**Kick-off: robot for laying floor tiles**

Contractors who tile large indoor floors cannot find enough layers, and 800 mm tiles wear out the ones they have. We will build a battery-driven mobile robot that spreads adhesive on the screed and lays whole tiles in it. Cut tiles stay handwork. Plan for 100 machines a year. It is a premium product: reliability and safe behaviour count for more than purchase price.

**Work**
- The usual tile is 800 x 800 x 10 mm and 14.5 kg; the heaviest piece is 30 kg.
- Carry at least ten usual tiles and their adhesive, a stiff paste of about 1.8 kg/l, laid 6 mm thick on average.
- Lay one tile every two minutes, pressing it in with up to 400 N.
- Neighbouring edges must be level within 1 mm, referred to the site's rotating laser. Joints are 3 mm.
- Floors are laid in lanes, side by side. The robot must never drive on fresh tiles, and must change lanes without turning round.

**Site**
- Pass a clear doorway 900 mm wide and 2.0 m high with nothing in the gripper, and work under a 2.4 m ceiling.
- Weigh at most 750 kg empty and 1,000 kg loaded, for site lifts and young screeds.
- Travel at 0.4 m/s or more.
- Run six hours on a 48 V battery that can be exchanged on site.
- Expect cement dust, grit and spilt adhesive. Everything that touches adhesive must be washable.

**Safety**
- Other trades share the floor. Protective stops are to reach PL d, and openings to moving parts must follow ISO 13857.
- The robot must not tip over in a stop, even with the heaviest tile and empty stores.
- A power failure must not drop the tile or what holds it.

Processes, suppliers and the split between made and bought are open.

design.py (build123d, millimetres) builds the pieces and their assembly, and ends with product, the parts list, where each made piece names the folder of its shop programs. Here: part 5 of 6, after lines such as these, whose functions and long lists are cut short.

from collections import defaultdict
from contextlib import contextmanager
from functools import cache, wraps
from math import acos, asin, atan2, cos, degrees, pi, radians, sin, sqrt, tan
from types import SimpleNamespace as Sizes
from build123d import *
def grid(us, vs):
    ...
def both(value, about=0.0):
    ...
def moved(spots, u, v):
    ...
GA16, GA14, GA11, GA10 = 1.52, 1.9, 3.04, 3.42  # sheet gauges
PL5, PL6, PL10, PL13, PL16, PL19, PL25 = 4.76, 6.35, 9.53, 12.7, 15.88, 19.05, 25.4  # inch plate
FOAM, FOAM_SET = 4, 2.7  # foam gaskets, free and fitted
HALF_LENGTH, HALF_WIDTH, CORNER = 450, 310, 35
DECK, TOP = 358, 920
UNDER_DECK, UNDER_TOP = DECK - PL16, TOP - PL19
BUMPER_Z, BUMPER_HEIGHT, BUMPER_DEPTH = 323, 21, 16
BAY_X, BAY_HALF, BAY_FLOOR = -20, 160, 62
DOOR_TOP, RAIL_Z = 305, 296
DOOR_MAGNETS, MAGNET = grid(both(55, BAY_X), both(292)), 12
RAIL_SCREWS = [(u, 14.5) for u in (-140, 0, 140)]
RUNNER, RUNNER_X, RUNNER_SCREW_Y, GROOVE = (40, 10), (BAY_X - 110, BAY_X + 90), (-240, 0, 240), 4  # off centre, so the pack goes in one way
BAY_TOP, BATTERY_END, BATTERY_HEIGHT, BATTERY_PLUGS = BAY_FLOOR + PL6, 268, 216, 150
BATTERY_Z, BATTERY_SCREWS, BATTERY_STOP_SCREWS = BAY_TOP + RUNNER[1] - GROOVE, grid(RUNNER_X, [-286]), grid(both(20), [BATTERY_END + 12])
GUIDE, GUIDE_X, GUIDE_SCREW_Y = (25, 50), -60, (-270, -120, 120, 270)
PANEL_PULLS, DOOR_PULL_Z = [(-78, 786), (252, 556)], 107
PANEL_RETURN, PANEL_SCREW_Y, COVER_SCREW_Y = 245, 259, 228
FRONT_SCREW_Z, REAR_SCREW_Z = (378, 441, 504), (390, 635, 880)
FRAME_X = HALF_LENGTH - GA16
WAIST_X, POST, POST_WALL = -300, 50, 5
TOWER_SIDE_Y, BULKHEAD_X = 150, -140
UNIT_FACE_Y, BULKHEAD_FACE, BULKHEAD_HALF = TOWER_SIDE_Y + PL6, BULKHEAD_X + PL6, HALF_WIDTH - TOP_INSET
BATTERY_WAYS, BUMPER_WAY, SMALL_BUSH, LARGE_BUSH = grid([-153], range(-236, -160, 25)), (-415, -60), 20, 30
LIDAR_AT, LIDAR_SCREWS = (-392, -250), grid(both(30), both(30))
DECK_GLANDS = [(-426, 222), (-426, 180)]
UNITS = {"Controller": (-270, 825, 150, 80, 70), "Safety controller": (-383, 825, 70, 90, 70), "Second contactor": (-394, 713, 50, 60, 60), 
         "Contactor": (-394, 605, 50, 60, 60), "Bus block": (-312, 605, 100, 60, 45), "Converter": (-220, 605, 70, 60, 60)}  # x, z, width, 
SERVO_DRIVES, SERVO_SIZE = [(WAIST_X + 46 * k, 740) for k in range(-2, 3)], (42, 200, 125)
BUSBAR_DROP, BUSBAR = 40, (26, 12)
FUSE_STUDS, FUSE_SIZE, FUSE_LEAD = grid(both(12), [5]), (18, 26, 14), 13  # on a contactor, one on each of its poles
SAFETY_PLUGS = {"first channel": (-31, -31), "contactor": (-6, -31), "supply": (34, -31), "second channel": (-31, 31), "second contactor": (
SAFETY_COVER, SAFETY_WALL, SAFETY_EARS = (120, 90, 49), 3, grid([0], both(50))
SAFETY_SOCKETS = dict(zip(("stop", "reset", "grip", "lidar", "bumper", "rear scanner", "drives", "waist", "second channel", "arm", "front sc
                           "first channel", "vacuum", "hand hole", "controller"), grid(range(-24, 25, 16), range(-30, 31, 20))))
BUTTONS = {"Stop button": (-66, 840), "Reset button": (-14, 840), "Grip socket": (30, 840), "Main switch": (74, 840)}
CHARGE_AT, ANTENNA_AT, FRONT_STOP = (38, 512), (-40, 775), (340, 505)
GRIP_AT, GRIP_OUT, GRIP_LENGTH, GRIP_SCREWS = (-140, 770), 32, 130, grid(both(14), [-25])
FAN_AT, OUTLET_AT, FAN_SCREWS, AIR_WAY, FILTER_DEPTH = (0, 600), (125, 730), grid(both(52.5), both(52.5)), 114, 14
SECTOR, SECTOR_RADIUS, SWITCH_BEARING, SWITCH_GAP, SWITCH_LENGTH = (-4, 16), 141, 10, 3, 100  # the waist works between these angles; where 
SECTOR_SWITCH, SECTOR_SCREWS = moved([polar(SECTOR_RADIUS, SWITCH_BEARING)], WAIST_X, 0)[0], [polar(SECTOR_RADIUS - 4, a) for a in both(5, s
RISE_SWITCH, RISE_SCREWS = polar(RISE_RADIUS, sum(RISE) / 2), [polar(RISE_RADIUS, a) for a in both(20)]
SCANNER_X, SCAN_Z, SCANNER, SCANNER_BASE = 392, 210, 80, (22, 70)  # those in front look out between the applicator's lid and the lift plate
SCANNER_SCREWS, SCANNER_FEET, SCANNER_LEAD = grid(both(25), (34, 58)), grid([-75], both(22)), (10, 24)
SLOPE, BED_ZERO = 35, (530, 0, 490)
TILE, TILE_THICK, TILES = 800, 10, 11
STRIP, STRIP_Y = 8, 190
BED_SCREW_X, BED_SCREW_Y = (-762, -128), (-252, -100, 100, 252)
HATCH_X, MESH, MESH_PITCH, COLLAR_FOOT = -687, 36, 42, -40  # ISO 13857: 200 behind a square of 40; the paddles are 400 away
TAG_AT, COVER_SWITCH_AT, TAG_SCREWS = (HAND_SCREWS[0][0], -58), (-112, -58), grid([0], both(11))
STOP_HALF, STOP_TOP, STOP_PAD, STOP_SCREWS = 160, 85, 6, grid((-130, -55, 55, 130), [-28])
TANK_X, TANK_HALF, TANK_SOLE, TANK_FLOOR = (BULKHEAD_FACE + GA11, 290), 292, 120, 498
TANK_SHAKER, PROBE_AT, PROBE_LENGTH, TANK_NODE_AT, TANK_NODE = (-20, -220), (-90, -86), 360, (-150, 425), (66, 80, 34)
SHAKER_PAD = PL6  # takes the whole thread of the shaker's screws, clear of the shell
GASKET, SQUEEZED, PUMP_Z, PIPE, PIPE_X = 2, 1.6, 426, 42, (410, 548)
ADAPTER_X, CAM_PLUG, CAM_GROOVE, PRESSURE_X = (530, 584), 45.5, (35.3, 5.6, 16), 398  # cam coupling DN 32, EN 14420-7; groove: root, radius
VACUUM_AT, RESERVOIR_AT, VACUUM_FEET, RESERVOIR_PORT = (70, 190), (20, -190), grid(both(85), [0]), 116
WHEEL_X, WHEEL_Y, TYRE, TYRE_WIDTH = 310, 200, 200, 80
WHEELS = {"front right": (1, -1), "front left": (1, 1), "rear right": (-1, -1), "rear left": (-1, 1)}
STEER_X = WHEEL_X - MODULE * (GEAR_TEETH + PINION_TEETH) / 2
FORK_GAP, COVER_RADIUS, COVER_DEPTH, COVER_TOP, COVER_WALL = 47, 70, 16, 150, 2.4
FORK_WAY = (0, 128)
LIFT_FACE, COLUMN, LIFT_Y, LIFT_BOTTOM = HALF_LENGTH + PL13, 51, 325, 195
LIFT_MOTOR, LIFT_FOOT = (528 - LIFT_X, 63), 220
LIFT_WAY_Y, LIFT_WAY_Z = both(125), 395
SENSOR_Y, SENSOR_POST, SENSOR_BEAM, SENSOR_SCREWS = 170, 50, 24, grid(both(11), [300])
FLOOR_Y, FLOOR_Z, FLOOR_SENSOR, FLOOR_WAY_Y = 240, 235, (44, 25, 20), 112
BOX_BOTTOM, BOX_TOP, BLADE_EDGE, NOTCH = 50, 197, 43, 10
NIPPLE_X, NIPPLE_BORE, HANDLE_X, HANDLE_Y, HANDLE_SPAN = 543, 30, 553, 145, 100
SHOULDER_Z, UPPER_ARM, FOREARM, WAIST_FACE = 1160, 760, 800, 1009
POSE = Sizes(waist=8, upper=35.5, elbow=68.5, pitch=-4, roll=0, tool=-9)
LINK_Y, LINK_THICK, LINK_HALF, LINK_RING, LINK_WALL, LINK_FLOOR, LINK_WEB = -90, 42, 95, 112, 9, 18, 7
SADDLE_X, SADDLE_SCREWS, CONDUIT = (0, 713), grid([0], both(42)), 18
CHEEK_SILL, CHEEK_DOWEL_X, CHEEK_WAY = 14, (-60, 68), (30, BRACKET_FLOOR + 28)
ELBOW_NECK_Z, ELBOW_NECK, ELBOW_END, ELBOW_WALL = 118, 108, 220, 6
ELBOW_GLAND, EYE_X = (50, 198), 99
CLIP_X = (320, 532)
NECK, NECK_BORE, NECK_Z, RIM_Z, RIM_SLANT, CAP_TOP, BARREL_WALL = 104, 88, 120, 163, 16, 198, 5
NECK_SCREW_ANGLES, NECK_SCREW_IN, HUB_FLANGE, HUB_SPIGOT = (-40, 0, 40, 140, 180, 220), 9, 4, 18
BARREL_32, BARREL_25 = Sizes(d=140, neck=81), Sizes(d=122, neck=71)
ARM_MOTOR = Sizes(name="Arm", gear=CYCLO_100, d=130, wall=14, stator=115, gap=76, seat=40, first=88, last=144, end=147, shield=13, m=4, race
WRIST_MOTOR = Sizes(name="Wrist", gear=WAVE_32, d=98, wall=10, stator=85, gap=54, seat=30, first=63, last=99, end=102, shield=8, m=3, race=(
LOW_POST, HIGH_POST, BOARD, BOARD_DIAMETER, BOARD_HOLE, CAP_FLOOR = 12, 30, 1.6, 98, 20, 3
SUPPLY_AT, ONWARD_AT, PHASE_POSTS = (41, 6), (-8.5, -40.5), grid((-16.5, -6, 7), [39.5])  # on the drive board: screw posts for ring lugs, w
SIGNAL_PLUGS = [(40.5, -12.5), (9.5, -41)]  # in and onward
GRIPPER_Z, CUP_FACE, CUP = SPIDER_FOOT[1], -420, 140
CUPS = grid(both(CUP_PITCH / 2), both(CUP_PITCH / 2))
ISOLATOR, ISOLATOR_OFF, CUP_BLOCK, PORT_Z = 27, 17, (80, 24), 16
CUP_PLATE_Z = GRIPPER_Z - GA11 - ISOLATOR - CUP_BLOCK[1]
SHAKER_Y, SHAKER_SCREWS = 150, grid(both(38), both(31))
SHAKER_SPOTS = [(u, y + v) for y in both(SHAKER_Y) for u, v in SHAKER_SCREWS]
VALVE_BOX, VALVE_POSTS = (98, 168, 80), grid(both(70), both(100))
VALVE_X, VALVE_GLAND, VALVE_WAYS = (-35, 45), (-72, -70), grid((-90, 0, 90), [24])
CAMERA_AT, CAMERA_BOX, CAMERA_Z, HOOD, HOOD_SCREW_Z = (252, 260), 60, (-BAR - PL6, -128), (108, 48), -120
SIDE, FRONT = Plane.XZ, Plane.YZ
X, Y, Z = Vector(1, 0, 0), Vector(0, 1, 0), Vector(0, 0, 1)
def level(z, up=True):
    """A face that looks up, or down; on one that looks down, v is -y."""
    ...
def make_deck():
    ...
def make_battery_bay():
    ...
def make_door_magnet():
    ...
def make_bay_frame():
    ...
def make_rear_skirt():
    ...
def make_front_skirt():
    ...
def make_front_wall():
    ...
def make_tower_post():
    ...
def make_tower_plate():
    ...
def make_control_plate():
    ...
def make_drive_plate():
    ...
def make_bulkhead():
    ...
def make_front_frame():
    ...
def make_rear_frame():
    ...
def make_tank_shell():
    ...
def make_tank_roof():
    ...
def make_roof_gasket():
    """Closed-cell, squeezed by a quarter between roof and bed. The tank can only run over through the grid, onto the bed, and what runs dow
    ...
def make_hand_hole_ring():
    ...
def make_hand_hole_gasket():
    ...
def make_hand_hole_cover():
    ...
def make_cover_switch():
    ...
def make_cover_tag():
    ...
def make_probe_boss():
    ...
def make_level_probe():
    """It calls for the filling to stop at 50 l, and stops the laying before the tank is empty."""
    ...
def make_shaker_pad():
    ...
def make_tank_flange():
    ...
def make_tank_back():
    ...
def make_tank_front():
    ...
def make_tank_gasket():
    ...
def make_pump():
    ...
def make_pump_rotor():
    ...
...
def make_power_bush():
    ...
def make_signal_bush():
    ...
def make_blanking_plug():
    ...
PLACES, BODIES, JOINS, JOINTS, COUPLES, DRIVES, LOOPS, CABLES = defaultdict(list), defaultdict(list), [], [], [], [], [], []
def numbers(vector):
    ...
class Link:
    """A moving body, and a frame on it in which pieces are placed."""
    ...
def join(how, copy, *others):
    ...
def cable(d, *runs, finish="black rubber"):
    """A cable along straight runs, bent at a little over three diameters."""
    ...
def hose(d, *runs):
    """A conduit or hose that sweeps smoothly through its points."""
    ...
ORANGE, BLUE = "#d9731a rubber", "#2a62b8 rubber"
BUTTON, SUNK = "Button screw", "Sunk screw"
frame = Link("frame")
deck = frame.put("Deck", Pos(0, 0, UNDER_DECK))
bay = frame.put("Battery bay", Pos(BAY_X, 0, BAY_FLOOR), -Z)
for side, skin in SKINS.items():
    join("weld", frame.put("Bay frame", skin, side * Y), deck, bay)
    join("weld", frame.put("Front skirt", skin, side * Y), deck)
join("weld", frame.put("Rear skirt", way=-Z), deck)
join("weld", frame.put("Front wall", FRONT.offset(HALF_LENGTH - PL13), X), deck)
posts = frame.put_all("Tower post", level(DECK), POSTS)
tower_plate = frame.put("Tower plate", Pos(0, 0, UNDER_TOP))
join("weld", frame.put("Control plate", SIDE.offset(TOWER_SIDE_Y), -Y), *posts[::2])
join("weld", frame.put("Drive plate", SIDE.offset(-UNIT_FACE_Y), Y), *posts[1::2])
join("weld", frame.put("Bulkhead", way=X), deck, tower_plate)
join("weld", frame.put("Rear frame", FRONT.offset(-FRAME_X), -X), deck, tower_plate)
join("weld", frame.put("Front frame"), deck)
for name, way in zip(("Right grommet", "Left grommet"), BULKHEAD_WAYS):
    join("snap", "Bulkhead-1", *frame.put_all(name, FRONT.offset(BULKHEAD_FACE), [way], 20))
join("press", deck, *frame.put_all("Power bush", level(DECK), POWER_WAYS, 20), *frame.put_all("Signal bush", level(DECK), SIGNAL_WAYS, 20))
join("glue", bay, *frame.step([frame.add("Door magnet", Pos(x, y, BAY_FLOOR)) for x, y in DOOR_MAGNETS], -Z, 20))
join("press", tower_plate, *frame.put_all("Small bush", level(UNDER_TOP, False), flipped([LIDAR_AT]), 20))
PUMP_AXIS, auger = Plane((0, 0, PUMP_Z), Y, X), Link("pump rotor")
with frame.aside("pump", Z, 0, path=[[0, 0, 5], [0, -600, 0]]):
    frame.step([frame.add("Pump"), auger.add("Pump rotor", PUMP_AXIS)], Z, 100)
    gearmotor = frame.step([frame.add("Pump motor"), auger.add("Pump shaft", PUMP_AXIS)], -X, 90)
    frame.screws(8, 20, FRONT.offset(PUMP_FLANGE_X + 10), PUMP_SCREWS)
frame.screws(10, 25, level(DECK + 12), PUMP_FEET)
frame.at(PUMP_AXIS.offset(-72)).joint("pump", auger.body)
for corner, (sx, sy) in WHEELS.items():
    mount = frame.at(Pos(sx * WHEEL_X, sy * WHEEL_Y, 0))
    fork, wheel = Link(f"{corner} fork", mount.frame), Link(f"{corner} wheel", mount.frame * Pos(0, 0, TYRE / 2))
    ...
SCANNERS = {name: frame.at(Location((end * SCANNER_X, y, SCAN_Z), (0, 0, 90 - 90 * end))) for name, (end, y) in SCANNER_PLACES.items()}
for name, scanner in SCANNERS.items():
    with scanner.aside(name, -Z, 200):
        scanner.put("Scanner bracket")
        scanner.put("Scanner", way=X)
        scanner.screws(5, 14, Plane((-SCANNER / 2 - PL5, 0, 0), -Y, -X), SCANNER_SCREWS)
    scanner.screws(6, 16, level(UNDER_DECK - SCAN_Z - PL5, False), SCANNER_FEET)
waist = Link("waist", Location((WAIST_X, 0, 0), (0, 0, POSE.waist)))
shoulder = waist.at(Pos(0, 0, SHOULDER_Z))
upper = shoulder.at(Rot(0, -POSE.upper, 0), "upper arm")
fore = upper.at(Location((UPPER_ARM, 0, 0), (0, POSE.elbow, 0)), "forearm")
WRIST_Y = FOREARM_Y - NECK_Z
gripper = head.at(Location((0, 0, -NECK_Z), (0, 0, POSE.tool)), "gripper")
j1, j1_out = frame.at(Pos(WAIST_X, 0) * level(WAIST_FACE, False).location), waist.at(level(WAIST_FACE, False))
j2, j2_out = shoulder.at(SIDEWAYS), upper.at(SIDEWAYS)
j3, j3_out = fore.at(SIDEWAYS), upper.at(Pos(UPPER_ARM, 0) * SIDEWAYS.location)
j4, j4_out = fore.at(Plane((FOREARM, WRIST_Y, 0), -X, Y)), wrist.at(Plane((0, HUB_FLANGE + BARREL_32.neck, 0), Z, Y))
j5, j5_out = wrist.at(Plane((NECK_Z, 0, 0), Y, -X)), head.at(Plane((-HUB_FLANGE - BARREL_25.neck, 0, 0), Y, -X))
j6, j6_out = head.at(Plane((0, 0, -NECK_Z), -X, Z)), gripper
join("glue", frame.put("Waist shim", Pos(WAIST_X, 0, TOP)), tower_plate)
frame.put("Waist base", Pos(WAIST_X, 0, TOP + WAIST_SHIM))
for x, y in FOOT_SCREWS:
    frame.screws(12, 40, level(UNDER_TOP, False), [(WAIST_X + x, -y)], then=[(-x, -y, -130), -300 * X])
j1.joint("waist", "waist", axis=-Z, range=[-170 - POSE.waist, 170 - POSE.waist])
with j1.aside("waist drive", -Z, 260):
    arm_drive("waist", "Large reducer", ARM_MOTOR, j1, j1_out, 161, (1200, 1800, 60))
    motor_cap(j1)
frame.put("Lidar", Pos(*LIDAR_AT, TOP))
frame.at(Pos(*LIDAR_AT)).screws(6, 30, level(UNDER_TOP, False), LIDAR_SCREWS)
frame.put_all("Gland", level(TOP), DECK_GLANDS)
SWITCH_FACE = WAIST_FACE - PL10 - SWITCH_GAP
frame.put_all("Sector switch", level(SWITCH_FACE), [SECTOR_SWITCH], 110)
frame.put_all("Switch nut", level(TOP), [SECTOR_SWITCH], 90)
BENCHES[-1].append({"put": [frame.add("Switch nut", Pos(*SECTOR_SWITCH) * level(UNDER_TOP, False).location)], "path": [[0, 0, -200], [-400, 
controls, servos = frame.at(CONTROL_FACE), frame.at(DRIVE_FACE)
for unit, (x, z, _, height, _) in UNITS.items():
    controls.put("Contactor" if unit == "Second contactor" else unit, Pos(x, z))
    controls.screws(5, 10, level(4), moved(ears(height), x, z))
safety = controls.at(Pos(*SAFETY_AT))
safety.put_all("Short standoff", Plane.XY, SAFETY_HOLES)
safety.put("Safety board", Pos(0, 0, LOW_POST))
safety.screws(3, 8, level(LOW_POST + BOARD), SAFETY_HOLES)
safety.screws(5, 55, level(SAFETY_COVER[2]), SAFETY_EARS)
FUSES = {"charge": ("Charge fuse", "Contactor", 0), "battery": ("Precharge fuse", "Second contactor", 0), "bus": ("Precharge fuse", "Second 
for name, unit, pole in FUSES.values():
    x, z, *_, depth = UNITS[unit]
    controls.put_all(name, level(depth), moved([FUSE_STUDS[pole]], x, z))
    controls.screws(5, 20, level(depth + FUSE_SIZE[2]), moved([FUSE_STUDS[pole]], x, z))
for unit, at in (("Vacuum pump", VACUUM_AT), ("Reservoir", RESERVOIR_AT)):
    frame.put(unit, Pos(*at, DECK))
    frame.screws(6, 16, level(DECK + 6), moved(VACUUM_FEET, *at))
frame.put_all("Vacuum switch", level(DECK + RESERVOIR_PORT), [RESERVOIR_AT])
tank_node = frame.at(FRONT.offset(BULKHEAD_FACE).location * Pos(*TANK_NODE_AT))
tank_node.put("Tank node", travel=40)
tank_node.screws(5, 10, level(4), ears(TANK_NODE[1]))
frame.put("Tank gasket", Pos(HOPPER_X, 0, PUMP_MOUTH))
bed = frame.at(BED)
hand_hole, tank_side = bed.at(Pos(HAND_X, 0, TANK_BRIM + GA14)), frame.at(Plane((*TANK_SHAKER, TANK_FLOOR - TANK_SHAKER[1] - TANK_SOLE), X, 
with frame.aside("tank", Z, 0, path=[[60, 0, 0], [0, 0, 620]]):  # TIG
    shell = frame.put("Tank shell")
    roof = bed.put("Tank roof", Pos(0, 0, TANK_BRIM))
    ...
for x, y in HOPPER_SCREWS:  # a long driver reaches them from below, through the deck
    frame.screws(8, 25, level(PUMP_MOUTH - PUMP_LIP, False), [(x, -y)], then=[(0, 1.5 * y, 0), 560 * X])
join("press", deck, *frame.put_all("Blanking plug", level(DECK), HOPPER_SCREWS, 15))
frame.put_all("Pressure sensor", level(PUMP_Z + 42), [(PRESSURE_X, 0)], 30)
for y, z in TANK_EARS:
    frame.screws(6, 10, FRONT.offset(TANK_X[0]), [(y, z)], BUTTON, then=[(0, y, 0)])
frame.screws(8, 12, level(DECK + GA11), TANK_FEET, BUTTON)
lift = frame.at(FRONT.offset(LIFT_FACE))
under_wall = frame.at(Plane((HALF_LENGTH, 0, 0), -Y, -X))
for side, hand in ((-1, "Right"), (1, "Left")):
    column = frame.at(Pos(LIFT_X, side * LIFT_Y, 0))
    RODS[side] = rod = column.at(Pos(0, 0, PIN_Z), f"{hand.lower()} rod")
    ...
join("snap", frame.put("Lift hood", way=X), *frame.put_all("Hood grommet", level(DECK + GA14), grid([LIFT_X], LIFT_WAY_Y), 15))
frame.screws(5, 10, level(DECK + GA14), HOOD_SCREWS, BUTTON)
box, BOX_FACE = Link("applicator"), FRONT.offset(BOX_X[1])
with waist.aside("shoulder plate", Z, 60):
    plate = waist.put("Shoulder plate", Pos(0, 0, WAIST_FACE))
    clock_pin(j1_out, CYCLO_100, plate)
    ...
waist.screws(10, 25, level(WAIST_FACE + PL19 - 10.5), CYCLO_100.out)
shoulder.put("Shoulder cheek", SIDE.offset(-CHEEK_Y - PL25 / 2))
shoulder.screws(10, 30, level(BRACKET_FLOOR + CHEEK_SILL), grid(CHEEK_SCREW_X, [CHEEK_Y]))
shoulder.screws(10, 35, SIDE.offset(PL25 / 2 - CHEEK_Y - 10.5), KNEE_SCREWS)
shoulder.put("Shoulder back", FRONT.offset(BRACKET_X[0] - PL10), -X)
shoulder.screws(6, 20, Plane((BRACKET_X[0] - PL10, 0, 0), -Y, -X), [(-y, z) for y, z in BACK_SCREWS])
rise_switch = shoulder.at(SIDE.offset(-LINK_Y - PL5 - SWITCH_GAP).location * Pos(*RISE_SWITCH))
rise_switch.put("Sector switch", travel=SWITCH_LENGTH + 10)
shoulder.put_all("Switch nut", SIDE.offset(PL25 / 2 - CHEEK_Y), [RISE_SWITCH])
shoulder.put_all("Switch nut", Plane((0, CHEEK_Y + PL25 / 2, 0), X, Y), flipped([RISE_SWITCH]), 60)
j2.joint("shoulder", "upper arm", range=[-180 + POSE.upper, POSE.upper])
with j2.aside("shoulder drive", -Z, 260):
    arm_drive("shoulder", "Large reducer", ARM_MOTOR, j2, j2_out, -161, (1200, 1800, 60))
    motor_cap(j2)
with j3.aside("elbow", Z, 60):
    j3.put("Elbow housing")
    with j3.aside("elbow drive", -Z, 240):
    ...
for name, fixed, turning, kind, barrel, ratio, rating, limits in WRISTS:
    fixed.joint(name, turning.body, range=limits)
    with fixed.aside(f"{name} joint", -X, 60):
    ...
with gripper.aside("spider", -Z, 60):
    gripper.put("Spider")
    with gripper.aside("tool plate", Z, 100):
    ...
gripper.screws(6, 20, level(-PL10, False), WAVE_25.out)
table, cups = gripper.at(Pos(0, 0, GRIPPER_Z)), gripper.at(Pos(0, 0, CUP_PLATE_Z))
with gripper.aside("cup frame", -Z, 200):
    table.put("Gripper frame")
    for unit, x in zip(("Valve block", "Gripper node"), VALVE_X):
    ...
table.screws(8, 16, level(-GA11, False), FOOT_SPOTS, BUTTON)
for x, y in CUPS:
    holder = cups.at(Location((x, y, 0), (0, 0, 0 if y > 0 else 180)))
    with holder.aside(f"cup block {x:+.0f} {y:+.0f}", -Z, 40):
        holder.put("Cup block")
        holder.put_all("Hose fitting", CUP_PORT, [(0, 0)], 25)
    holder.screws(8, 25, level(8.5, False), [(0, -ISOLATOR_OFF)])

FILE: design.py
with cups.aside("cup plate", -Z, 80):
    cups.put("Cup plate")
    for y in both(SHAKER_Y):
        cups.put("Shaker", Pos(0, y))
    cups.screws(5, 16, level(5), SHAKER_SPOTS)
    cups.put_all("Lock nut", level(-PL5, False), SHAKER_SPOTS, 20)
cups.step([cups.add("Suction cup", Pos(x, y, -PL5)) for x, y in CUPS], -Z, 40)  # with thread sealant

# ---- Tile bed
STOP_FACE = FRONT.offset(STOP_PAD)
with bed.aside("bed", Z, 80):
    sheet = bed.put("Tile bed")
    join("weld", sheet, bed.put("Bed doubler"), *[bed.put("Fill collar", Location((HATCH_X, 0, 0), (0, 0, turn)), -Z) for turn in (0, 180)])
    join("glue", sheet, *[bed.put("Bed strip", Pos(0, y)) for y in both(STRIP_Y)])
    bed.put("Stop pad", FRONT, X)
    bed.put("Tile stop", STOP_FACE, X)
    bed.screws(6, 20, Plane((-GA10, 0, 0), -Y, -X), STOP_SCREWS)
bed.screws(6, 10, level(-STRIP), grid(BED_SCREW_X, BED_SCREW_Y), BUTTON)

# ---- Covers, bumper and battery go on last and come off by themselves, the front cover after the outlet pipe and the lift cables
join("glue", frame.put("Top seal", way=-X, travel=330), tower_plate)
join("glue", "Bulkhead-1", *[frame.put("Side seal", Pos(BULKHEAD_X + PL6 / 2, side * (BULKHEAD_HALF + FOAM / 2)), side * Y) for side in (-1, 1)])
for side, name in ((-1, "Right panel"), (1, "Left panel")):
    skin = Plane((0, side * HALF_WIDTH, 0), -side * X, side * Y)
    with frame.aside(name.lower(), side * Y, 120):
        panel = frame.put(name)
        for x, z in PANEL_PULLS:
            join("snap", frame.put("Pull", skin.location * Location((-side * x, z, 0), (0, 0, side * SLOPE)), side * Y, 30), panel)
        if side > 0:  # a second stop, by the applicator
            frame.put_all("Stop button", skin, [(-FRONT_STOP[0], FRONT_STOP[1])], 60)
            frame.put_all("Button nut", SIDE.offset(GA16 - HALF_WIDTH), [FRONT_STOP], 60)
    frame.screws(5, 8, FRONT.offset(HALF_LENGTH), grid([side * PANEL_SCREW_Y], FRONT_SCREW_Z), BUTTON)
REAR = Plane((-HALF_LENGTH, 0, 0), -Y, -X)
frame.screws(5, 8, REAR, grid(both(PANEL_SCREW_Y), REAR_SCREW_Z), BUTTON)
with frame.aside("rear cover", -X, 80):
    frame.put("Rear cover", FRONT.offset(-HALF_LENGTH))
    for unit, (y, z) in BUTTONS.items():
        frame.put_all(unit, REAR, [(-y, z)], 60)
        frame.put_all("Button nut", FRONT.offset(-FRAME_X), [(y, z)], 60)
    frame.put_all("Charge socket", REAR, [(-CHARGE_AT[0], CHARGE_AT[1])], 60)
    frame.put_all("Gland nut", FRONT.offset(-FRAME_X), [CHARGE_AT], 60)
    frame.put_all("Antenna", REAR, [(-ANTENNA_AT[0], ANTENNA_AT[1])], 60)
    frame.put_all("Switch nut", FRONT.offset(-FRAME_X), [ANTENNA_AT], 60)
    frame.put_all("Fan", FRONT.offset(-FRAME_X), [FAN_AT])
    for y, z in (FAN_AT, OUTLET_AT):
        frame.put_all("Air filter", REAR, [(-y, z)])
        frame.screws(4, 25, REAR.offset(FILTER_DEPTH), moved(FAN_SCREWS, -y, z))
    frame.put_all("Small lock nut", FRONT.offset(-FRAME_X), moved(FAN_SCREWS, *OUTLET_AT), 20)
    holder = frame.put("Grip holder", Pos(-HALF_LENGTH, *GRIP_AT), -X)
    frame.screws(5, 12, REAR.offset(2), moved(GRIP_SCREWS, -GRIP_AT[0], GRIP_AT[1]), BUTTON)
    frame.put_all("Lock nut", FRONT.offset(-FRAME_X), moved(GRIP_SCREWS, *GRIP_AT), 20)
frame.screws(5, 8, REAR, grid(both(COVER_SCREW_Y), REAR_SCREW_Z), BUTTON)
grip = frame.at(Pos(-HALF_LENGTH - GRIP_OUT, *GRIP_AT))
join("rests", grip.put("Enabling grip", travel=GRIP_LENGTH + 10), holder)
with frame.aside("front cover", X, 0, path=[[12, 0, 0], [0, -620, 0]]):
    join("snap", frame.put("Front cover", FRONT.offset(FRAME_X)), *frame.put_all("Small grommet", FRONT.offset(HALF_LENGTH), grid(LIFT_WAY_Y, [LIFT_WAY_Z]), 15))
frame.screws(5, 8, FRONT.offset(HALF_LENGTH), grid(both(COVER_SCREW_Y), FRONT_SCREW_Z[::2]), BUTTON)
frame.put("Outlet pipe", PUMP_AXIS.offset(PIPE_X[0]), X)
coupler = [frame.add("Cam adapter", PUMP_AXIS), frame.add("Hose elbow")]
frame.step(coupler, X, 100)
join("clamp", *coupler)
for x in RUNNER_X:
    frame.put("Battery runner", Pos(x, 0, BAY_TOP), -Y, 620)
frame.screws(5, 16, level(BAY_TOP + RUNNER[1] - 0.5), grid(RUNNER_X, RUNNER_SCREW_Y), SUNK)
frame.put("Battery stop", Pos(0, 0, BAY_TOP), Y, 80)
frame.screws(6, 25, level(BAY_TOP + PL19), BATTERY_STOP_SCREWS)
frame.put("Battery guide", Pos(GUIDE_X, 0, UNDER_DECK), -Z, 80)
frame.screws(6, 60, level(UNDER_DECK - GUIDE[1] + 0.5, False), grid([GUIDE_X], GUIDE_SCREW_Y), SUNK)
frame.put("Battery", Pos(BAY_X, 0, BATTERY_Z), -Y, 620)
for x, y in BATTERY_SCREWS:
    frame.screws(6, 20, level(BATTERY_Z + GROOVE + 4), [(x, y)], then=[(0, y / 2, 0)])
for turn in (0, 180):
    door = frame.at(Location((BAY_X, 0, 0), (0, 0, turn)) * Pos(0, -HALF_WIDTH))
    door.put("Door rail", Pos(0, 0, RAIL_Z), -Y)
    door.screws(3, 8, SIDE.offset(5), moved(RAIL_SCREWS, 0, RAIL_Z), SUNK)
    with door.aside(f"door {turn // 180 + 1}", -Z, 0, path=[[0, 0, -12], numbers(door.way(-Y) * 80)]):
        leaf = door.put("Battery door")
        join("snap", leaf, door.put("Pull", SIDE.offset(GA16).location * Pos(0, DOOR_PULL_Z), -Y, 30))
    join("magnet", leaf, *[f"Door magnet-{k}" for k, (_, y) in enumerate(DOOR_MAGNETS, 1) if (y > 0) == bool(turn)])  # pushed down by its pull, it comes off
join("glue", frame.put("Bumper", Pos(0, 0, BUMPER_Z), -X, 950), "Rear skirt-1", "Front skirt-1", "Front skirt-2")

# ---- The load
join("rests", bed.put("Hatch", Pos(HATCH_X, 0, -STRIP)), "Tile bed-1")
under = ["Bed strip-1", "Bed strip-2"]
for k in range(TILES):
    tile = bed.put("Tile", Pos(-TILE / 2, 0, k * TILE_THICK), travel=120)
    join("rests", tile, *under, "Stop pad-1")
    under = [tile]
gripper.put("Tile", Pos(0, 0, CUP_FACE - TILE_THICK), -Z, 30)


# ======================================================================== cables and hoses
def socket(unit, u, out):
    """From a socket on the control plate straight out."""
    x, z, _, height, depth = UNITS[unit]
    return controls.via((x + u, z + 14 - height / 2, depth - 6), (x + u, z + 14 - height / 2, out))


def terminal(name):
    return safety.via(*[(*SAFETY_PLUGS[name], z) for z in (LOW_POST + BOARD, SAFETY_COVER[2] + 16)])


def guard_socket(name):
    x, z, *_, depth = UNITS["Safety controller"]
    return controls.at(Pos(x, z)).via(*[(*SAFETY_SOCKETS[name], depth + out) for out in (-6, 14)])


def fuse_lead(name, length=14):
    _, unit, pole = FUSES[name]
    (x, z, *_, depth), (u, v) = UNITS[unit], FUSE_STUDS[pole]
    return controls.via(*[(x + u, z + v + FUSE_LEAD, depth + FUSE_SIZE[2] + out) for out in (0, length)])


def node_socket(u):
    _, height, depth = TANK_NODE
    return tank_node.via(*[(u, 14 - height / 2, depth + out) for out in (-6, 14)])


def button(name):
    return frame.via(*[(x - HALF_LENGTH, *BUTTONS[name]) for x in (40, 54)])


def servo(k, y, down, u=0):
    """From a socket under a servo drive straight down."""
    x, z = SERVO_DRIVES[k]
    return frame.via((x + u, y, z + 6 - SERVO_SIZE[1] / 2), (x + u, y, down))


def lane(out):
    return -UNIT_FACE_Y - out


def dropped(run, z):
    """A run, and on from its end up or down to a height."""
    return run + frame.via((run[-1][1].X, run[-1][1].Y, z))


def from_battery(k):
    return frame.via(*[(*BATTERY_WAYS[k], z) for z in (BATTERY_Z + BATTERY_PLUGS, DECK + 34)])


def from_lidar(u):
    return frame.via(*[(LIDAR_AT[0] + u, LIDAR_AT[1], z) for z in (TOP, UNDER_TOP - 18)])


def from_scanner(name):
    return SCANNERS[name].via(*[(*SCANNER_LEAD, z) for z in (SCANNER_BASE[1], DECK + 18 - SCAN_Z)])


def squared(d, start, axes, stops, end, **more):
    """A cable that leaves one run, goes along the axes named, each as far as its stop or level with the other run (None), and enters that."""
    spots, goal = [start[-1][1]], end[-1][1]
    for axis, stop in zip(axes, stops):
        spots.append(Vector(*[v if name != axis else there if stop is None else stop for name, v, there in zip("xyz", spots[-1], goal)]))
    spots = [at for _, at in start] + spots[1:] + [at for _, at in end[::-1]]
    corners = spots[:1]
    for at, following in zip(spots[1:], spots[2:]):
        if (at - corners[-1]).cross(following - at).length > 0.01:
            corners.append(at)
    cable(d, frame.via(*corners, spots[-1]), **more)


def plug(drive, motor, spot, high=0):
    return drive.via((*spot, board_level(motor) + BOARD + high))


# ---- Supply, in the tower
cable(10, socket("Contactor", 8, 100), socket("Second contactor", -15, 100)[::-1], finish=ORANGE)
cable(10, socket("Second contactor", 5, 108), socket("Bus block", -8, 108)[::-1], finish=ORANGE)
cable(6, socket("Converter", 24, 100), socket("Controller", 60, 100)[::-1])
cable(4, frame.via((-HALF_LENGTH + 14, FAN_AT[0], FAN_AT[1] - 60), (-HALF_LENGTH + 14, FAN_AT[0], 515), (-244, -60, 538), (-244, lane(85), 538)), socket("Converter", -14, 85)[::-1])
squared(10, from_battery(0), "zyzxy", (410, -300, None, None, None), socket("Contactor", -12, 90), finish=ORANGE)
squared(10, from_battery(1), "zyzyxz", (588, -300, 652, None, None, None), socket("Bus block", 40, 75))
squared(7, from_battery(2), "zxyz", (520, None, None, None), socket("Converter", 2, 104), finish=ORANGE)
squared(10, frame.via((30 - HALF_LENGTH, *CHARGE_AT), (65 - HALF_LENGTH, *CHARGE_AT)), "xyxzxy", (-366, -282, -294, None, None, None), fuse_lead("charge", 32), finish=ORANGE)
squared(7, socket("Brake chopper", -10, 80), "xzy", (None, None, None), socket("Bus block", 17, 75), finish=ORANGE)
squared(4, button("Main switch"), "xzy", (None, None, None), from_battery(3))
squared(4, fuse_lead("battery"), "zxzy", (704, None, None, None), terminal("battery"), finish=ORANGE)
squared(4, fuse_lead("bus"), "yzxyz", (-250, 704, None, None, None), terminal("bus"), finish=ORANGE)
squared(4, socket("Converter", -24, 70), "yzxyx", (-248, None, -218, None, None), terminal("supply"))

# ---- The antenna's lead goes round the tower's rear post to the controller
squared(3, frame.via(*[(x - HALF_LENGTH, *ANTENNA_AT) for x in (12, 36)]), "yxyxzy", (-70, -433, -294, None, None, None), socket("Controller", 52, 80))

# ---- Stop circuit: each guard has a socket of its own on the safety controller, except the guest scanner, which is plugged into the front one
COVER_LEAD = hand_hole.via((COVER_SWITCH_AT[0], COVER_SWITCH_AT[1] - 18, PL10 + 6), *[(COVER_SWITCH_AT[0], y, z) for y, z in ((-95, PL10 + 6), (-120, 7), (-TANK_HALF - 9, 7))])
squared(4, socket("Contactor", 17, 70), "yzxy", (-250, None, None, None), terminal("contactor"))
squared(4, socket("Second contactor", 17, 70), "xzy", (None, None, None), terminal("second contactor"))
squared(4, guard_socket("first channel"), "yxyzy", (-262, None, -236, None, None), terminal("first channel"))
squared(4, guard_socket("second channel"), "yzyx", (-248, None, None, None), terminal("second channel"))
squared(4, guard_socket("controller"), "xzy", (None, None, None), socket("Controller", -28, 80), finish=BLUE)
squared(5, from_lidar(-3), "xzyxzxy", (-434, 820, -282, -374, None, None, None), guard_socket("lidar"))
squared(5, from_lidar(3), "zxzy", (864, None, None, None), socket("Controller", -50, 82))
squared(4, frame.via(*[(*SECTOR_SWITCH, SWITCH_FACE - SWITCH_LENGTH - down) for down in (0, 14)]), "yxz", (None, None, None), guard_socket("waist"))
squared(4, button("Stop button"), "zxyx", (None, -434, None, None), guard_socket("stop"))
squared(4, button("Reset button"), "zxyzx", (868, -434, None, None, None), guard_socket("reset"))
squared(4, button("Grip socket"), "zxyxzy", (808, -434, -242, None, None, None), guard_socket("grip"))
squared(4, guard_socket("arm"), "yxzyz", (-256, None, 676, None, None), socket("Bus block", 3, 56))
squared(4, guard_socket("drives"), "yxzyzx", (-276, -438, 664, None, None, None), servo(2, 172, 630, -12))
squared(4, frame.via((7 - HALF_LENGTH, BUMPER_WAY[1], BUMPER_Z + 6), (*BUMPER_WAY, BUMPER_Z + 6), (*BUMPER_WAY, DECK + 18)), "zxyxzy", (524, -362, -266, None, None, None), guard_socket("bumper"))
squared(5, from_scanner("rear scanner"), "zxyxy", (None, -438, -250, None, None), guard_socket("rear scanner"))
squared(5, from_scanner("front scanner"), "zyzxzxy", (386, -272, 430, -258, None, None, None), guard_socket("front scanner"))
squared(4, frame.via(*[(FRONT_STOP[0], HALF_WIDTH - inward, FRONT_STOP[1]) for inward in (40, 54)]), "yzxyzxy", (254, 460, -254, -262, None, None, None), guard_socket("front stop"))
squared(4, frame.via(*[(*RESERVOIR_AT, DECK + RESERVOIR_PORT + up) for up in (40, 53)]), "yzxzxyx", (-266, 458, -258, None, -306, None, None), guard_socket("vacuum"))
squared(4, dropped(COVER_LEAD, 740), "zyxzxy", (460, -256, -190, None, None, None), guard_socket("hand hole"))
cable(5, *[SCANNERS[name].via(*[(-SCANNER_LEAD[0], 0, SCANNER_BASE[1] + up) for up in ups]) for name, ups in (("guest scanner", (0, 25)), ("front scanner", (25, 0)))])
hose(12, grip.via((0, 0, -GRIP_LENGTH), (0, 0, -150), (-4, 25, -200), (-20, 95, -205), (-34, 155, -130), (-38, 170, -10), (-32, 170, 52)),  # its coiled lead
     frame.via(*[(-HALF_LENGTH - out, *BUTTONS["Grip socket"]) for out in (38, 30)]))

# ---- Tank node
squared(5, socket("Converter", -7, 72), "yzxyz", (-240, 450, None, None, None), node_socket(-24))
squared(4, socket("Controller", 18, 80), "yzxzxzy", (-252, 516, -194, 456, None, None, None), node_socket(-12), finish=BLUE)
squared(4, tank_side.via((-55, 0, SHAKER_PAD + 25), (-70, 0, SHAKER_PAD + 25)), "xzxyz", (-115, 460, None, None, None), node_socket(0))
squared(4, frame.via(*[(*PROBE_AT, TANK_FLOOR - PL10 - down) for down in (44, 58)]), "zxyx", (None, -60, None, None), node_socket(24))
squared(4, frame.via(*[(PRESSURE_X, 0, PUMP_Z + up) for up in (86, 100)]), "xyzx", (300, None, None, None), node_socket(12))

# ---- Chassis drives
BUSBAR_Y, BUSBAR_FOOT = UNIT_FACE_Y + SERVO_SIZE[2] + BUSBAR[1] / 2, SERVO_DRIVES[0][1] - BUSBAR_DROP - BUSBAR[0] / 2
for u, z, x, finish in ((-41, 505, -370, ORANGE), (-31, 492, -323, "black rubber")):
    cable(10, dropped(socket("Bus block", u, 75), z), frame.via((UNITS["Bus block"][0] + u, 170, z), (x, BUSBAR_Y, z), (x, BUSBAR_Y, BUSBAR_FOOT)), finish=finish)
cable(5, dropped(socket("Controller", -12, 128), 480), servo(2, 172, 480, 12)[::-1], finish=BLUE)
for k in range(len(SERVO_DRIVES) - 1):  # bus and torque-off go on from drive to drive
    cable(5, servo(k, 194 + 9 * (k % 2), 610), servo(k + 1, 194 + 9 * (k % 2), 610)[::-1], finish=BLUE)

def wheel_cable(corner, run):
    """Down the steering axis, through the cheek and under its cover to the axle."""
    sx, sy = WHEELS[corner]
    place, outside = Pos(sx * WHEEL_X, sy * WHEEL_Y), -FORK_GAP - PL16 - 7
    way = TYRE / 2 + FORK_WAY[1] + 8
    cable(8, run, frame.at(place).via((0, 0, 400), (0, 0, DECK)), Link(f"{corner} fork", place).via((0, 0, way), (0, outside, way), (0, outside, TYRE / 2 + 10)), finish=ORANGE)


def steering_cable(corner, run):
    sx, sy = WHEELS[corner]
    cable(7, run, frame.at(Pos(sx * STEER_X, sy * WHEEL_Y, UNDER_DECK)).via((0, sy * 55, 160), (0, sy * 27, 160)), finish=ORANGE)


wheel_cable("rear right", servo(0, 230, 425) + frame.via((-345, 170, 425), (-345, -140, 425)))
steering_cable("rear right", servo(0, 215, 445) + frame.via((-360, 165, 445), (-360, -255, 445), (-300, -255, 445)))
wheel_cable("rear left", servo(1, 245, 400))
steering_cable("rear left", servo(1, 258, UNDER_DECK + 160))
wheel_cable("front right", servo(2, 215, 432) + frame.via((-270, 160, 432), (-270, -262, 432), (260, -262, 432)))
steering_cable("front right", servo(2, 230, 450) + frame.via((-258, 160, 450), (-258, -272, 450), (140, -272, 450)))
wheel_cable("front left", servo(3, 272, 428) + frame.via((260, 272, 428)))
steering_cable("front left", servo(3, 262, 458) + frame.via((140, 262, 458)))
cable(9, servo(4, 248, 575, 12) + frame.via((-180, 246, 530), (-180, 246, 436), (-78, 246, 436), (-78, 188, PUMP_Z)), finish=ORANGE)
LIFT_RUNS = {1: servo(4, 272, 445) + frame.via((385, 272, 445)), -1: servo(4, 222, 570, -12) + frame.via((-248, 170, 535), (-248, 170, 420), (-248, -272, 420), (385, -272, 420))}
SENSOR_RUNS = {1: dropped(socket("Controller", 4, 130), 410) + frame.via((-266, 282, 410), (-175, 282, 440), (395, 282, 440)), -1: dropped(socket("Controller", 44, 128), 438) + frame.via((395, lane(128), 438))}
for side in (-1, 1):
    motor_y, way_z = side * (LIFT_Y - LIFT_MOTOR[1]), LIFT_WAY_Z
    cable(6, LIFT_RUNS[side], frame.via((385, side * 128, way_z), (481, side * 128, way_z), (481, side * 128, 336), (481, motor_y, 336), (481, motor_y, 290), (500, motor_y, 290)))
    cable(5, SENSOR_RUNS[side], frame.via((395, side * 160, 440), (395, side * 121.5, way_z + 20), (425, side * 121.5, way_z), (494, side * 121.5, way_z), (494, side * 121.5, 300), (530, side * 121.5, 300), (530, side * (SENSOR_Y - 30), 300)))
    behind = HALF_LENGTH - FLOOR_SENSOR[2] / 2
    cable(4, frame.via((behind, side * (FLOOR_Y - FLOOR_SENSOR[0] / 2), FLOOR_Z), (behind, side * FLOOR_WAY_Y, FLOOR_Z), (520, side * FLOOR_WAY_Y, FLOOR_Z), (520, side * FLOOR_WAY_Y, 290), (520, side * (SENSOR_Y - 30), 290)))
cable(5, dropped(socket("Converter", 12, 72), 560), frame.via((-242, -175, 535), (-242, -175, 395), (-242, 255, 395), (-175, 255, 421), (-100, 255, 421), (VACUUM_AT[0], 262, 402), (VACUUM_AT[0], 228, 402)))

# ---- The adhesive hose is crimped into the elbow and slides through the seal in the box's nipple, 30 deep at the least; vacuum from the pump through the reservoir to the first conduit
hose(HOSE, frame.via(HOSE_OUT.from_local_coords((0, 0, 22)), HOSE_OUT.from_local_coords((0, 0, 44)), HOSE_OUT.from_local_coords((0, 0, 52)), (NIPPLE_X + 6, 0, 322), (NIPPLE_X, 0, 280), (NIPPLE_X, 0, BOX_TOP - 7)))
cable(8, frame.via((124, 150, 450), (124, 105, 450), (258, 105, 482), (258, -105, 482), (60, -105, 416), (60, -140, 416)), finish=BLUE)
(first_x, first_y), (second_x, second_y), ACROSS = *DECK_GLANDS, 13 - HALF_LENGTH
cable(8, frame.via((-52, -190, 416), (-90, -190, 416), (-90, -246, 440), (-175, -246, 440), (-260, -246, 385), (ACROSS, -246, 385), (ACROSS, -170, 480),
                   (ACROSS, first_y + 3, 480), (first_x, first_y + 3, 780), (first_x, first_y + 3, TOP)), finish=BLUE)
cable(6, socket("Controller", -66, 85), frame.via((-380, lane(85), 765), (ACROSS, lane(85), 765), (ACROSS, -170, 700), (ACROSS, first_y - 4.2, 700), (first_x, first_y - 4.2, 780), (first_x, first_y - 4.2, TOP)))

# ---- Arm supply and bus: waist and shoulder inside, elbow and wrist through the second conduit
ARM_CAP, (way_x, way_z) = cap_level(ARM_MOTOR) + CAP_FLOOR, CHEEK_WAY
cable(4, socket("Controller", 32, 122), socket("Bus block", 32, 122)[::-1], finish=BLUE)
cable(9, dropped(socket("Bus block", 24, 75), 526), frame.via((WAIST_X + SUPPLY_AT[0], -SUPPLY_AT[1], 526)), plug(j1, ARM_MOTOR, SUPPLY_AT), finish=ORANGE)
cable(9, dropped(socket("Bus block", 10, 75), 515), frame.via((WAIST_X, 0, 515)), j1.via((0, 0, ARM_CAP)), shoulder.via((0, 0, way_z - 2), (way_x, 70, way_z - 2)),
      shoulder.via((way_x, LINK_Y + ARM_CAP + 32, way_z - 2)), j2.via((*SUPPLY_AT, ARM_CAP + 32)), plug(j2, ARM_MOTOR, SUPPLY_AT))
cable(4, rise_switch.via((0, 0, -SWITCH_LENGTH), (0, 0, -SWITCH_LENGTH - 32)), shoulder.via((RISE_SWITCH[0], 50, -60), (way_x, 50, way_z + 12), (way_x, 85, way_z + 5.2), (way_x, LINK_Y + ARM_CAP + 16, way_z + 5.2)),
      j2.via((0, 0, ARM_CAP + 16), (0, 0, ARM_CAP - 16)), plug(j2, ARM_MOTOR, SIGNAL_PLUGS[1], 8))
cable(9, dropped(socket("Bus block", -24, 85), 660), frame.via((ACROSS, lane(85), 665), (ACROSS, -170, 740), (ACROSS, second_y, 740), (second_x, second_y, 820), (second_x, second_y, TOP)), finish=ORANGE)
cable(9, j3.via((ELBOW_GLAND[0], 110, ELBOW_GLAND[1]), (ELBOW_GLAND[0], 70, ELBOW_GLAND[1])), plug(j3, ARM_MOTOR, SUPPLY_AT, 12), finish=ORANGE)
cable(7, plug(j3, ARM_MOTOR, ONWARD_AT, 9), j3.via((5, -78, 202), (45, -64, 160), (74, -26, 125), (110, 0, ELBOW_NECK_Z)), j4.via((180, 0, NECK_Z), (100, 6, 148)), plug(j4, WRIST_MOTOR, SUPPLY_AT, 10), finish=ORANGE)
for drive, following in ((j4, j5), (j5, j6)):  # over the board, down the wire tube and up to the next board
    cable(7, plug(drive, WRIST_MOTOR, ONWARD_AT, 7), drive.via((1.08 * ONWARD_AT[0], 1.08 * ONWARD_AT[1], 178), (0, 0, 178), (0, 0, 130)),
          following.via((64, 0, NECK_Z), (56, 4, 146)), plug(following, WRIST_MOTOR, SUPPLY_AT, 11), finish=ORANGE)

# ---- The two conduits run up through the link and loop round the elbow
IN_LINK = LINK_Y - LINK_FLOOR - CONDUIT / 2 - 1.5
# Each stands in an arch on the far side, which gives the waist 260 more for its whole range
FIRST_LOOP = [(-384, 247, 1049), (-389, 257, 1114), (-434, 249, 1161), (-480, 229, 1164), (-533, 180, 1117), (-553, 126, 1071), (-566, 40, 1039), (-539, -82, 1041), (-487, -170, 1059)]
SECOND_LOOP = [(-378, 206, 1054), (-384, 218, 1116), (-430, 213, 1163), (-481, 193, 1164), (-529, 146, 1114), (-540, 97, 1068), (-541, 30, 1038), (-520, -74, 1038), (-476, -154, 1074)]
# A loose bight in the spider gives the tool axis 400 more, which it needs for half a turn each way
WRIST_BIGHT = [(-115, 132, -25), (-40, 178, -70), (25, 180, -150), (50, 115, -195), (55, 55, -160), (28, 22, -95), (-25, -12, -88), (-62, -52, -145)]


def up_the_link(gland, z, slack, *bow):
    """From a gland on the far side in a slack loop behind the shoulder, then through both saddles."""
    return (frame.via((*gland, TOP), (*gland, TOP + 25), *slack),
            upper.via(*bow, (-8, IN_LINK, z), (12, IN_LINK, z), (SADDLE_X[1] - 12, IN_LINK, z), (SADDLE_X[1] + 8, IN_LINK, z)))


hose(CONDUIT, *up_the_link(DECK_GLANDS[0], CONDUIT / 2 + 0.5, FIRST_LOOP, (-163, -173, 21), (-78, -147, 10)),
     upper.via((752, -125, 26), (794, -149, 121), (801, -150, 163), (758, -108, 239), (704, -60, 266), (604, -11, 216), (556, 10, 140), (571, 20, 23)),
     fore.via((3, 27, -134), (95, 26, -125), (193, 30, -99), *[(x + u, FOREARM_Y, -77) for x in CLIP_X for u in both(8)], (592, 34, -93), (624, 34, -135), (638, 22, -169), (686, -52, -211), (833, -86, -133)),
     gripper.via(*WRIST_BIGHT, (*VALVE_GLAND, -220), (*VALVE_GLAND, GRIPPER_Z + VALVE_BOX[2] - 4)))
hose(CONDUIT, *up_the_link(DECK_GLANDS[1], -CONDUIT / 2 - 0.5, SECOND_LOOP, (-133, -159, -1), (-79, -146, -9)),
     upper.via((772, -123, 9), (828, -142, 46), (844, -150, 109), (809, -96, 199), (745, -45, 238), (655, -21, 213), (592, 25, 119), (549, 101, 63), (531, 186, -33)),
     j3.via((-24, 224, 278), (9, 218, 266), (46, 194, 230), (52, 161, 206), (ELBOW_GLAND[0], 125, ELBOW_GLAND[1]), (ELBOW_GLAND[0], 110, ELBOW_GLAND[1])))

# ---- Gripper: hoses to the cups, leads to valves, shakers, cameras and receiver
valves, node = VALVE_X
gland_x, gland_y = VALVE_GLAND
cable(8, table.via((gland_x - 3, gland_y, VALVE_BOX[2]), (gland_x - 3, gland_y, 28), (valves + 10, gland_y, 28), (valves + 10, -40, 28)), finish=BLUE)
cable(6, table.via((gland_x + 4.2, gland_y, VALVE_BOX[2]), (gland_x + 4.2, gland_y, 55), (node, gland_y, 55), (node, gland_y, 18), (node, -40, 18)))
cable(4, table.via((valves + 30, 0, 20), (node - 28, 0, 20)))
for x, y in CUPS:
    side, start, port = y / abs(y), valves + x / 15, PORT_Z + CUP_PLATE_Z - GRIPPER_Z
    cable(6, table.via((start, side * 40, 22), (start, side * 92, 22), (start, side * 92, -24), (x * 0.7, side * 55, port), (x, side * 55, port), (x, side * 96, port)), finish=BLUE)
for side in (-1, 1):
    cable(4, table.via((node - 15, side * 40, 15), (node - 15, side * 85, 15), (node - 15, side * 85, -29), (node - 15, side * (SHAKER_Y - 23), -29)))
    cable(6, table.via((node + 14, side * 40, 24), (node + 14, side * 90, 24), (140, side * 90, 24)),
          gripper.via((175, side * 70, -215), (180, side * 90, -40), (185, side * 130, 20), (CAMERA_AT[0], side * CAMERA_AT[1], 20), (CAMERA_AT[0], side * CAMERA_AT[1], CAMERA_Z[0] + 22)))
cable(5, table.via((node + 28, 0, 24), (170, 0, 24)), gripper.via((170, 0, -246)))


def reaching(x, y, z, slope=0):
    """Joint values that put the middle of the held tile's underside here, square to the robot, level or on the bed's slope."""
    hang, offset, tilt = TILE_THICK - CUP_FACE + NECK_Z, HUB_FLANGE + BARREL_32.neck - WRIST_Y, radians(slope)
    out, ahead = x + hang * sin(tilt) - WAIST_X, NECK_Z + HUB_FLANGE + BARREL_25.neck
    swing = atan2(y, out) + asin(offset / sqrt(out ** 2 + y ** 2))
    nod = atan2(sin(tilt) * cos(swing), cos(tilt))
    reach, drop = sqrt(out ** 2 + y ** 2 - offset ** 2) - ahead * cos(nod), z + hang * cos(tilt) + ahead * sin(nod) - SHOULDER_Z
    elbow = acos((reach ** 2 + drop ** 2 - UPPER_ARM ** 2 - FOREARM ** 2) / (2 * UPPER_ARM * FOREARM))
    rise = atan2(drop, reach) + atan2(FOREARM * sin(elbow), UPPER_ARM + FOREARM * cos(elbow))
    angles = {"waist": (swing, POSE.waist), "shoulder": (-rise, -POSE.upper), "elbow": (elbow, POSE.elbow), "wrist pitch": (nod + rise - elbow, POSE.pitch),
              "wrist roll": (-asin(sin(tilt) * sin(swing)), -POSE.roll), "tool": (-asin(sin(swing) * cos(nod)), POSE.tool)}
    return {joint: round(degrees(angle) - drawn, 2) for joint, (angle, drawn) in angles.items()}


def on_bed(height):
    return tuple(bed.point(-TILE / 2, 0, height))


PICK, LAY_X = TILES * TILE_THICK + 2, 1100

if __name__ == "__main__":
    assembly = Compound(children=[
        *[at * make_deck() for at in PLACES["Deck"]],  # Deck
        *[at * make_battery_bay() for at in PLACES["Battery bay"]],  # Battery bay
        *[at * make_bay_frame() for at in PLACES["Bay frame"]],  # Bay frame
        *[at * make_front_skirt() for at in PLACES["Front skirt"]],  # Front skirt
        *[at * make_rear_skirt() for at in PLACES["Rear skirt"]],  # Rear skirt
        *[at * make_front_wall() for at in PLACES["Front wall"]],  # Front wall
        *[at * make_tower_post() for at in PLACES["Tower post"]],  # Tower post
        *[at * make_tower_plate() for at in PLACES["Tower plate"]],  # Tower plate
        *[at * make_control_plate() for at in PLACES["Control plate"]],  # Control plate
        *[at * make_drive_plate() for at in PLACES["Drive plate"]],  # Drive plate
        *[at * make_bulkhead() for at in PLACES["Bulkhead"]],  # Bulkhead
        *[at * make_rear_frame() for at in PLACES["Rear frame"]],  # Rear frame
        *[at * make_front_frame() for at in PLACES["Front frame"]],  # Front frame
        *[at * make_right_grommet() for at in PLACES["Right grommet"]],  # Right grommet
        *[at * make_left_grommet() for at in PLACES["Left grommet"]],  # Left grommet
        *[at * make_power_bush() for at in PLACES["Power bush"]],  # Power bush
        *[at * make_signal_bush() for at in PLACES["Signal bush"]],  # Signal bush
        *[at * make_door_magnet() for at in PLACES["Door magnet"]],  # Door magnet
        *[at * make_small_bush() for at in PLACES["Small bush"]],  # Small bush
        *[at * make_pump() for at in PLACES["Pump"]],  # Pump
        *[at * make_pump_rotor() for at in PLACES["Pump rotor"]],  # Pump rotor
        *[at * make_pump_motor() for at in PLACES["Pump motor"]],  # Pump motor
        *[at * make_pump_shaft() for at in PLACES["Pump shaft"]],  # Pump shaft
        *[at * make_hub_motor() for at in PLACES["Hub motor"]],  # Hub motor
        *[at * make_hub_drum() for at in PLACES["Hub drum"]],  # Hub drum
        *[at * make_tyre() for at in PLACES["Tyre"]],  # Tyre
        *[at * make_fork_cheek() for at in PLACES["Fork cheek"]],  # Fork cheek
        *[at * make_large_bush() for at in PLACES["Large bush"]],  # Large bush
        *[at * make_gear_guard() for at in PLACES["Gear guard"]],  # Gear guard
        *[at * make_steering_gear() for at in PLACES["Steering gear"]],  # Steering gear
        *[at * make_wheel_cover() for at in PLACES["Wheel cover"]],  # Wheel cover
        *[at * make_wheel_carrier() for at in PLACES["Wheel carrier"]],  # Wheel carrier
        *[at * make_ring_outer() for at in PLACES["Ring outer"]],  # Ring outer
        *[at * make_ring_inner() for at in PLACES["Ring inner"]],  # Ring inner
        *[at * make_steering_motor() for at in PLACES["Steering motor"]],  # Steering motor
        *[at * make_steering_shaft() for at in PLACES["Steering shaft"]],  # Steering shaft
        *[at * make_steering_pinion() for at in PLACES["Steering pinion"]],  # Steering pinion
        *[at * make_end_washer() for at in PLACES["End washer"]],  # End washer
        *[at * make_scanner_bracket() for at in PLACES["Scanner bracket"]],  # Scanner bracket
        *[at * make_scanner() for at in PLACES["Scanner"]],  # Scanner
        *[at * make_waist_shim() for at in PLACES["Waist shim"]],  # Waist shim
        *[at * make_waist_base() for at in PLACES["Waist base"]],  # Waist base
        *[at * make_large_reducer_case() for at in PLACES["Large reducer case"]],  # Large reducer case
        *[at * make_large_reducer_output() for at in PLACES["Large reducer output"]],  # Large reducer output
        *[at * make_large_reducer_input() for at in PLACES["Large reducer input"]],  # Large reducer input
        *[at * make_arm_dowel() for at in PLACES["Arm dowel"]],  # Arm dowel
        *[at * make_arm_diamond_pin() for at in PLACES["Arm diamond pin"]],  # Arm diamond pin
        *[at * make_wrist_diamond_pin() for at in PLACES["Wrist diamond pin"]],  # Wrist diamond pin
        *[at * make_tube_seal() for at in PLACES["Tube seal"]],  # Tube seal
        *[at * make_arm_motor_housing() for at in PLACES["Arm motor housing"]],  # Arm motor housing
        *[at * make_arm_stator() for at in PLACES["Arm stator"]],  # Arm stator
        *[at * make_arm_rotor_shaft() for at in PLACES["Arm rotor shaft"]],  # Arm rotor shaft
        *[at * make_arm_rotor() for at in PLACES["Arm rotor"]],  # Arm rotor
        *[at * make_arm_bearing_outer() for at in PLACES["Arm bearing outer"]],  # Arm bearing outer
        *[at * make_arm_bearing_inner() for at in PLACES["Arm bearing inner"]],  # Arm bearing inner
        *[at * make_arm_bearing_spring() for at in PLACES["Arm bearing spring"]],  # Arm bearing spring
        *[at * make_arm_end_shield() for at in PLACES["Arm end shield"]],  # Arm end shield
        *[at * make_brake() for at in PLACES["Brake"]],  # Brake

        *[at * make_brake_disc() for at in PLACES["Brake disc"]],  # Brake disc
        *[at * make_motor_encoder() for at in PLACES["Motor encoder"]],  # Motor encoder
        *[at * make_encoder_screw() for at in PLACES["Encoder screw"]],  # Encoder screw
        *[at * make_arm_wire_tube() for at in PLACES["Arm wire tube"]],  # Arm wire tube
        *[at * make_short_standoff() for at in PLACES["Short standoff"]],  # Short standoff
        *[at * make_drive_board() for at in PLACES["Drive board"]],  # Drive board
        *[at * make_output_encoder() for at in PLACES["Output encoder"]],  # Output encoder
        *[at * make_long_standoff() for at in PLACES["Long standoff"]],  # Long standoff
        *[at * make_cap_seal() for at in PLACES["Cap seal"]],  # Cap seal
        *[at * make_motor_cap() for at in PLACES["Motor cap"]],  # Motor cap
        *[at * make_heat_block() for at in PLACES["Heat block"]],  # Heat block
        *[at * make_heat_pad() for at in PLACES["Heat pad"]],  # Heat pad
        *[at * make_cap_grommet() for at in PLACES["Cap grommet"]],  # Cap grommet
        *[at * make_lidar() for at in PLACES["Lidar"]],  # Lidar
        *[at * make_gland() for at in PLACES["Gland"]],  # Gland
        *[at * make_sector_switch() for at in PLACES["Sector switch"]],  # Sector switch
        *[at * make_switch_nut() for at in PLACES["Switch nut"]],  # Switch nut
        *[at * make_controller() for at in PLACES["Controller"]],  # Controller
        *[at * make_antenna() for at in PLACES["Antenna"]],  # Antenna
        *[at * make_safety_controller() for at in PLACES["Safety controller"]],  # Safety controller
        *[at * make_contactor() for at in PLACES["Contactor"]],  # Contactor
        *[at * make_brake_chopper() for at in PLACES["Brake chopper"]],  # Brake chopper
        *[at * make_bus_block() for at in PLACES["Bus block"]],  # Bus block
        *[at * make_converter() for at in PLACES["Converter"]],  # Converter
        *[at * make_safety_board() for at in PLACES["Safety board"]],  # Safety board
        *[at * make_safety_gasket() for at in PLACES["Safety gasket"]],  # Safety gasket
        *[at * make_safety_cover() for at in PLACES["Safety cover"]],  # Safety cover
        *[at * make_lead_grommet() for at in PLACES["Lead grommet"]],  # Lead grommet
        *[at * make_charge_fuse() for at in PLACES["Charge fuse"]],  # Charge fuse
        *[at * make_precharge_fuse() for at in PLACES["Precharge fuse"]],  # Precharge fuse
        *[at * make_servo_drive() for at in PLACES["Servo drive"]],  # Servo drive
        *[at * make_busbar() for at in PLACES["Busbar"]],  # Busbar
        *[at * make_vacuum_pump() for at in PLACES["Vacuum pump"]],  # Vacuum pump
        *[at * make_reservoir() for at in PLACES["Reservoir"]],  # Reservoir
        *[at * make_vacuum_switch() for at in PLACES["Vacuum switch"]],  # Vacuum switch
        *[at * make_tank_node() for at in PLACES["Tank node"]],  # Tank node
        *[at * make_tank_gasket() for at in PLACES["Tank gasket"]],  # Tank gasket
        *[at * make_tank_shell() for at in PLACES["Tank shell"]],  # Tank shell
        *[at * make_tank_roof() for at in PLACES["Tank roof"]],  # Tank roof
        *[at * make_tank_front() for at in PLACES["Tank front"]],  # Tank front
        *[at * make_tank_back() for at in PLACES["Tank back"]],  # Tank back
        *[at * make_tank_flange() for at in PLACES["Tank flange"]],  # Tank flange
        *[at * make_shaker_pad() for at in PLACES["Shaker pad"]],  # Shaker pad
        *[at * make_probe_boss() for at in PLACES["Probe boss"]],  # Probe boss
        *[at * make_hand_hole_ring() for at in PLACES["Hand hole ring"]],  # Hand hole ring
        *[at * make_roof_gasket() for at in PLACES["Roof gasket"]],  # Roof gasket
        *[at * make_level_probe() for at in PLACES["Level probe"]],  # Level probe
        *[at * make_shaker() for at in PLACES["Shaker"]],  # Shaker
        *[at * make_hand_hole_gasket() for at in PLACES["Hand hole gasket"]],  # Hand hole gasket
        *[at * make_hand_hole_cover() for at in PLACES["Hand hole cover"]],  # Hand hole cover
        *[at * make_cover_tag() for at in PLACES["Cover tag"]],  # Cover tag
        *[at * make_cover_switch() for at in PLACES["Cover switch"]],  # Cover switch
        *[at * make_blanking_plug() for at in PLACES["Blanking plug"]],  # Blanking plug
        *[at * make_pressure_sensor() for at in PLACES["Pressure sensor"]],  # Pressure sensor
        *[at * make_lift_plate() for at in PLACES["Lift plate"]],  # Lift plate
        *[at * make_floor_sensor() for at in PLACES["Floor sensor"]],  # Floor sensor
        *[at * make_sensor_post() for at in PLACES["Sensor post"]],  # Sensor post
        *[at * make_height_sensor() for at in PLACES["Height sensor"]],  # Height sensor
        *[at * make_lift_cylinder() for at in PLACES["Lift cylinder"]],  # Lift cylinder
        *[at * make_lift_rod() for at in PLACES["Lift rod"]],  # Lift rod
        *[at * make_right_lift_motor() for at in PLACES["Right lift motor"]],  # Right lift motor
        *[at * make_left_lift_motor() for at in PLACES["Left lift motor"]],  # Left lift motor
        *[at * make_lift_hood() for at in PLACES["Lift hood"]],  # Lift hood
        *[at * make_hood_grommet() for at in PLACES["Hood grommet"]],  # Hood grommet
        *[at * make_box_back() for at in PLACES["Box back"]],  # Box back
        *[at * make_ledge_doubler() for at in PLACES["Ledge doubler"]],  # Ledge doubler
        *[at * make_pivot_lug() for at in PLACES["Pivot lug"]],  # Pivot lug
        *[at * make_slotted_lug() for at in PLACES["Slotted lug"]],  # Slotted lug
        *[at * make_box_front() for at in PLACES["Box front"]],  # Box front
        *[at * make_box_end() for at in PLACES["Box end"]],  # Box end
        *[at * make_blade() for at in PLACES["Blade"]],  # Blade
        *[at * make_blade_clamp() for at in PLACES["Blade clamp"]],  # Blade clamp
        *[at * make_knob() for at in PLACES["Knob"]],  # Knob
        *[at * make_box_skirt() for at in PLACES["Box skirt"]],  # Box skirt
        *[at * make_wiper() for at in PLACES["Wiper"]],  # Wiper
        *[at * make_wiper_strip() for at in PLACES["Wiper strip"]],  # Wiper strip
        *[at * make_box_lid() for at in PLACES["Box lid"]],  # Box lid
        *[at * make_hose_nipple() for at in PLACES["Hose nipple"]],  # Hose nipple
        *[at * make_hose_seal() for at in PLACES["Hose seal"]],  # Hose seal
        *[at * make_handle() for at in PLACES["Handle"]],  # Handle
        *[at * make_thumb_screw() for at in PLACES["Thumb screw"]],  # Thumb screw
        *[at * make_latch() for at in PLACES["Latch"]],  # Latch
        *[at * make_lift_pin() for at in PLACES["Lift pin"]],  # Lift pin
        *[at * make_set_screw() for at in PLACES["Set screw"]],  # Set screw
        *[at * make_shoulder_plate() for at in PLACES["Shoulder plate"]],  # Shoulder plate
        *[at * make_far_cheek() for at in PLACES["Far cheek"]],  # Far cheek
        *[at * make_shoulder_knee() for at in PLACES["Shoulder knee"]],  # Shoulder knee
        *[at * make_sector_cam() for at in PLACES["Sector cam"]],  # Sector cam
        *[at * make_shoulder_cheek() for at in PLACES["Shoulder cheek"]],  # Shoulder cheek
        *[at * make_shoulder_back() for at in PLACES["Shoulder back"]],  # Shoulder back
        *[at * make_upper_link() for at in PLACES["Upper link"]],  # Upper link
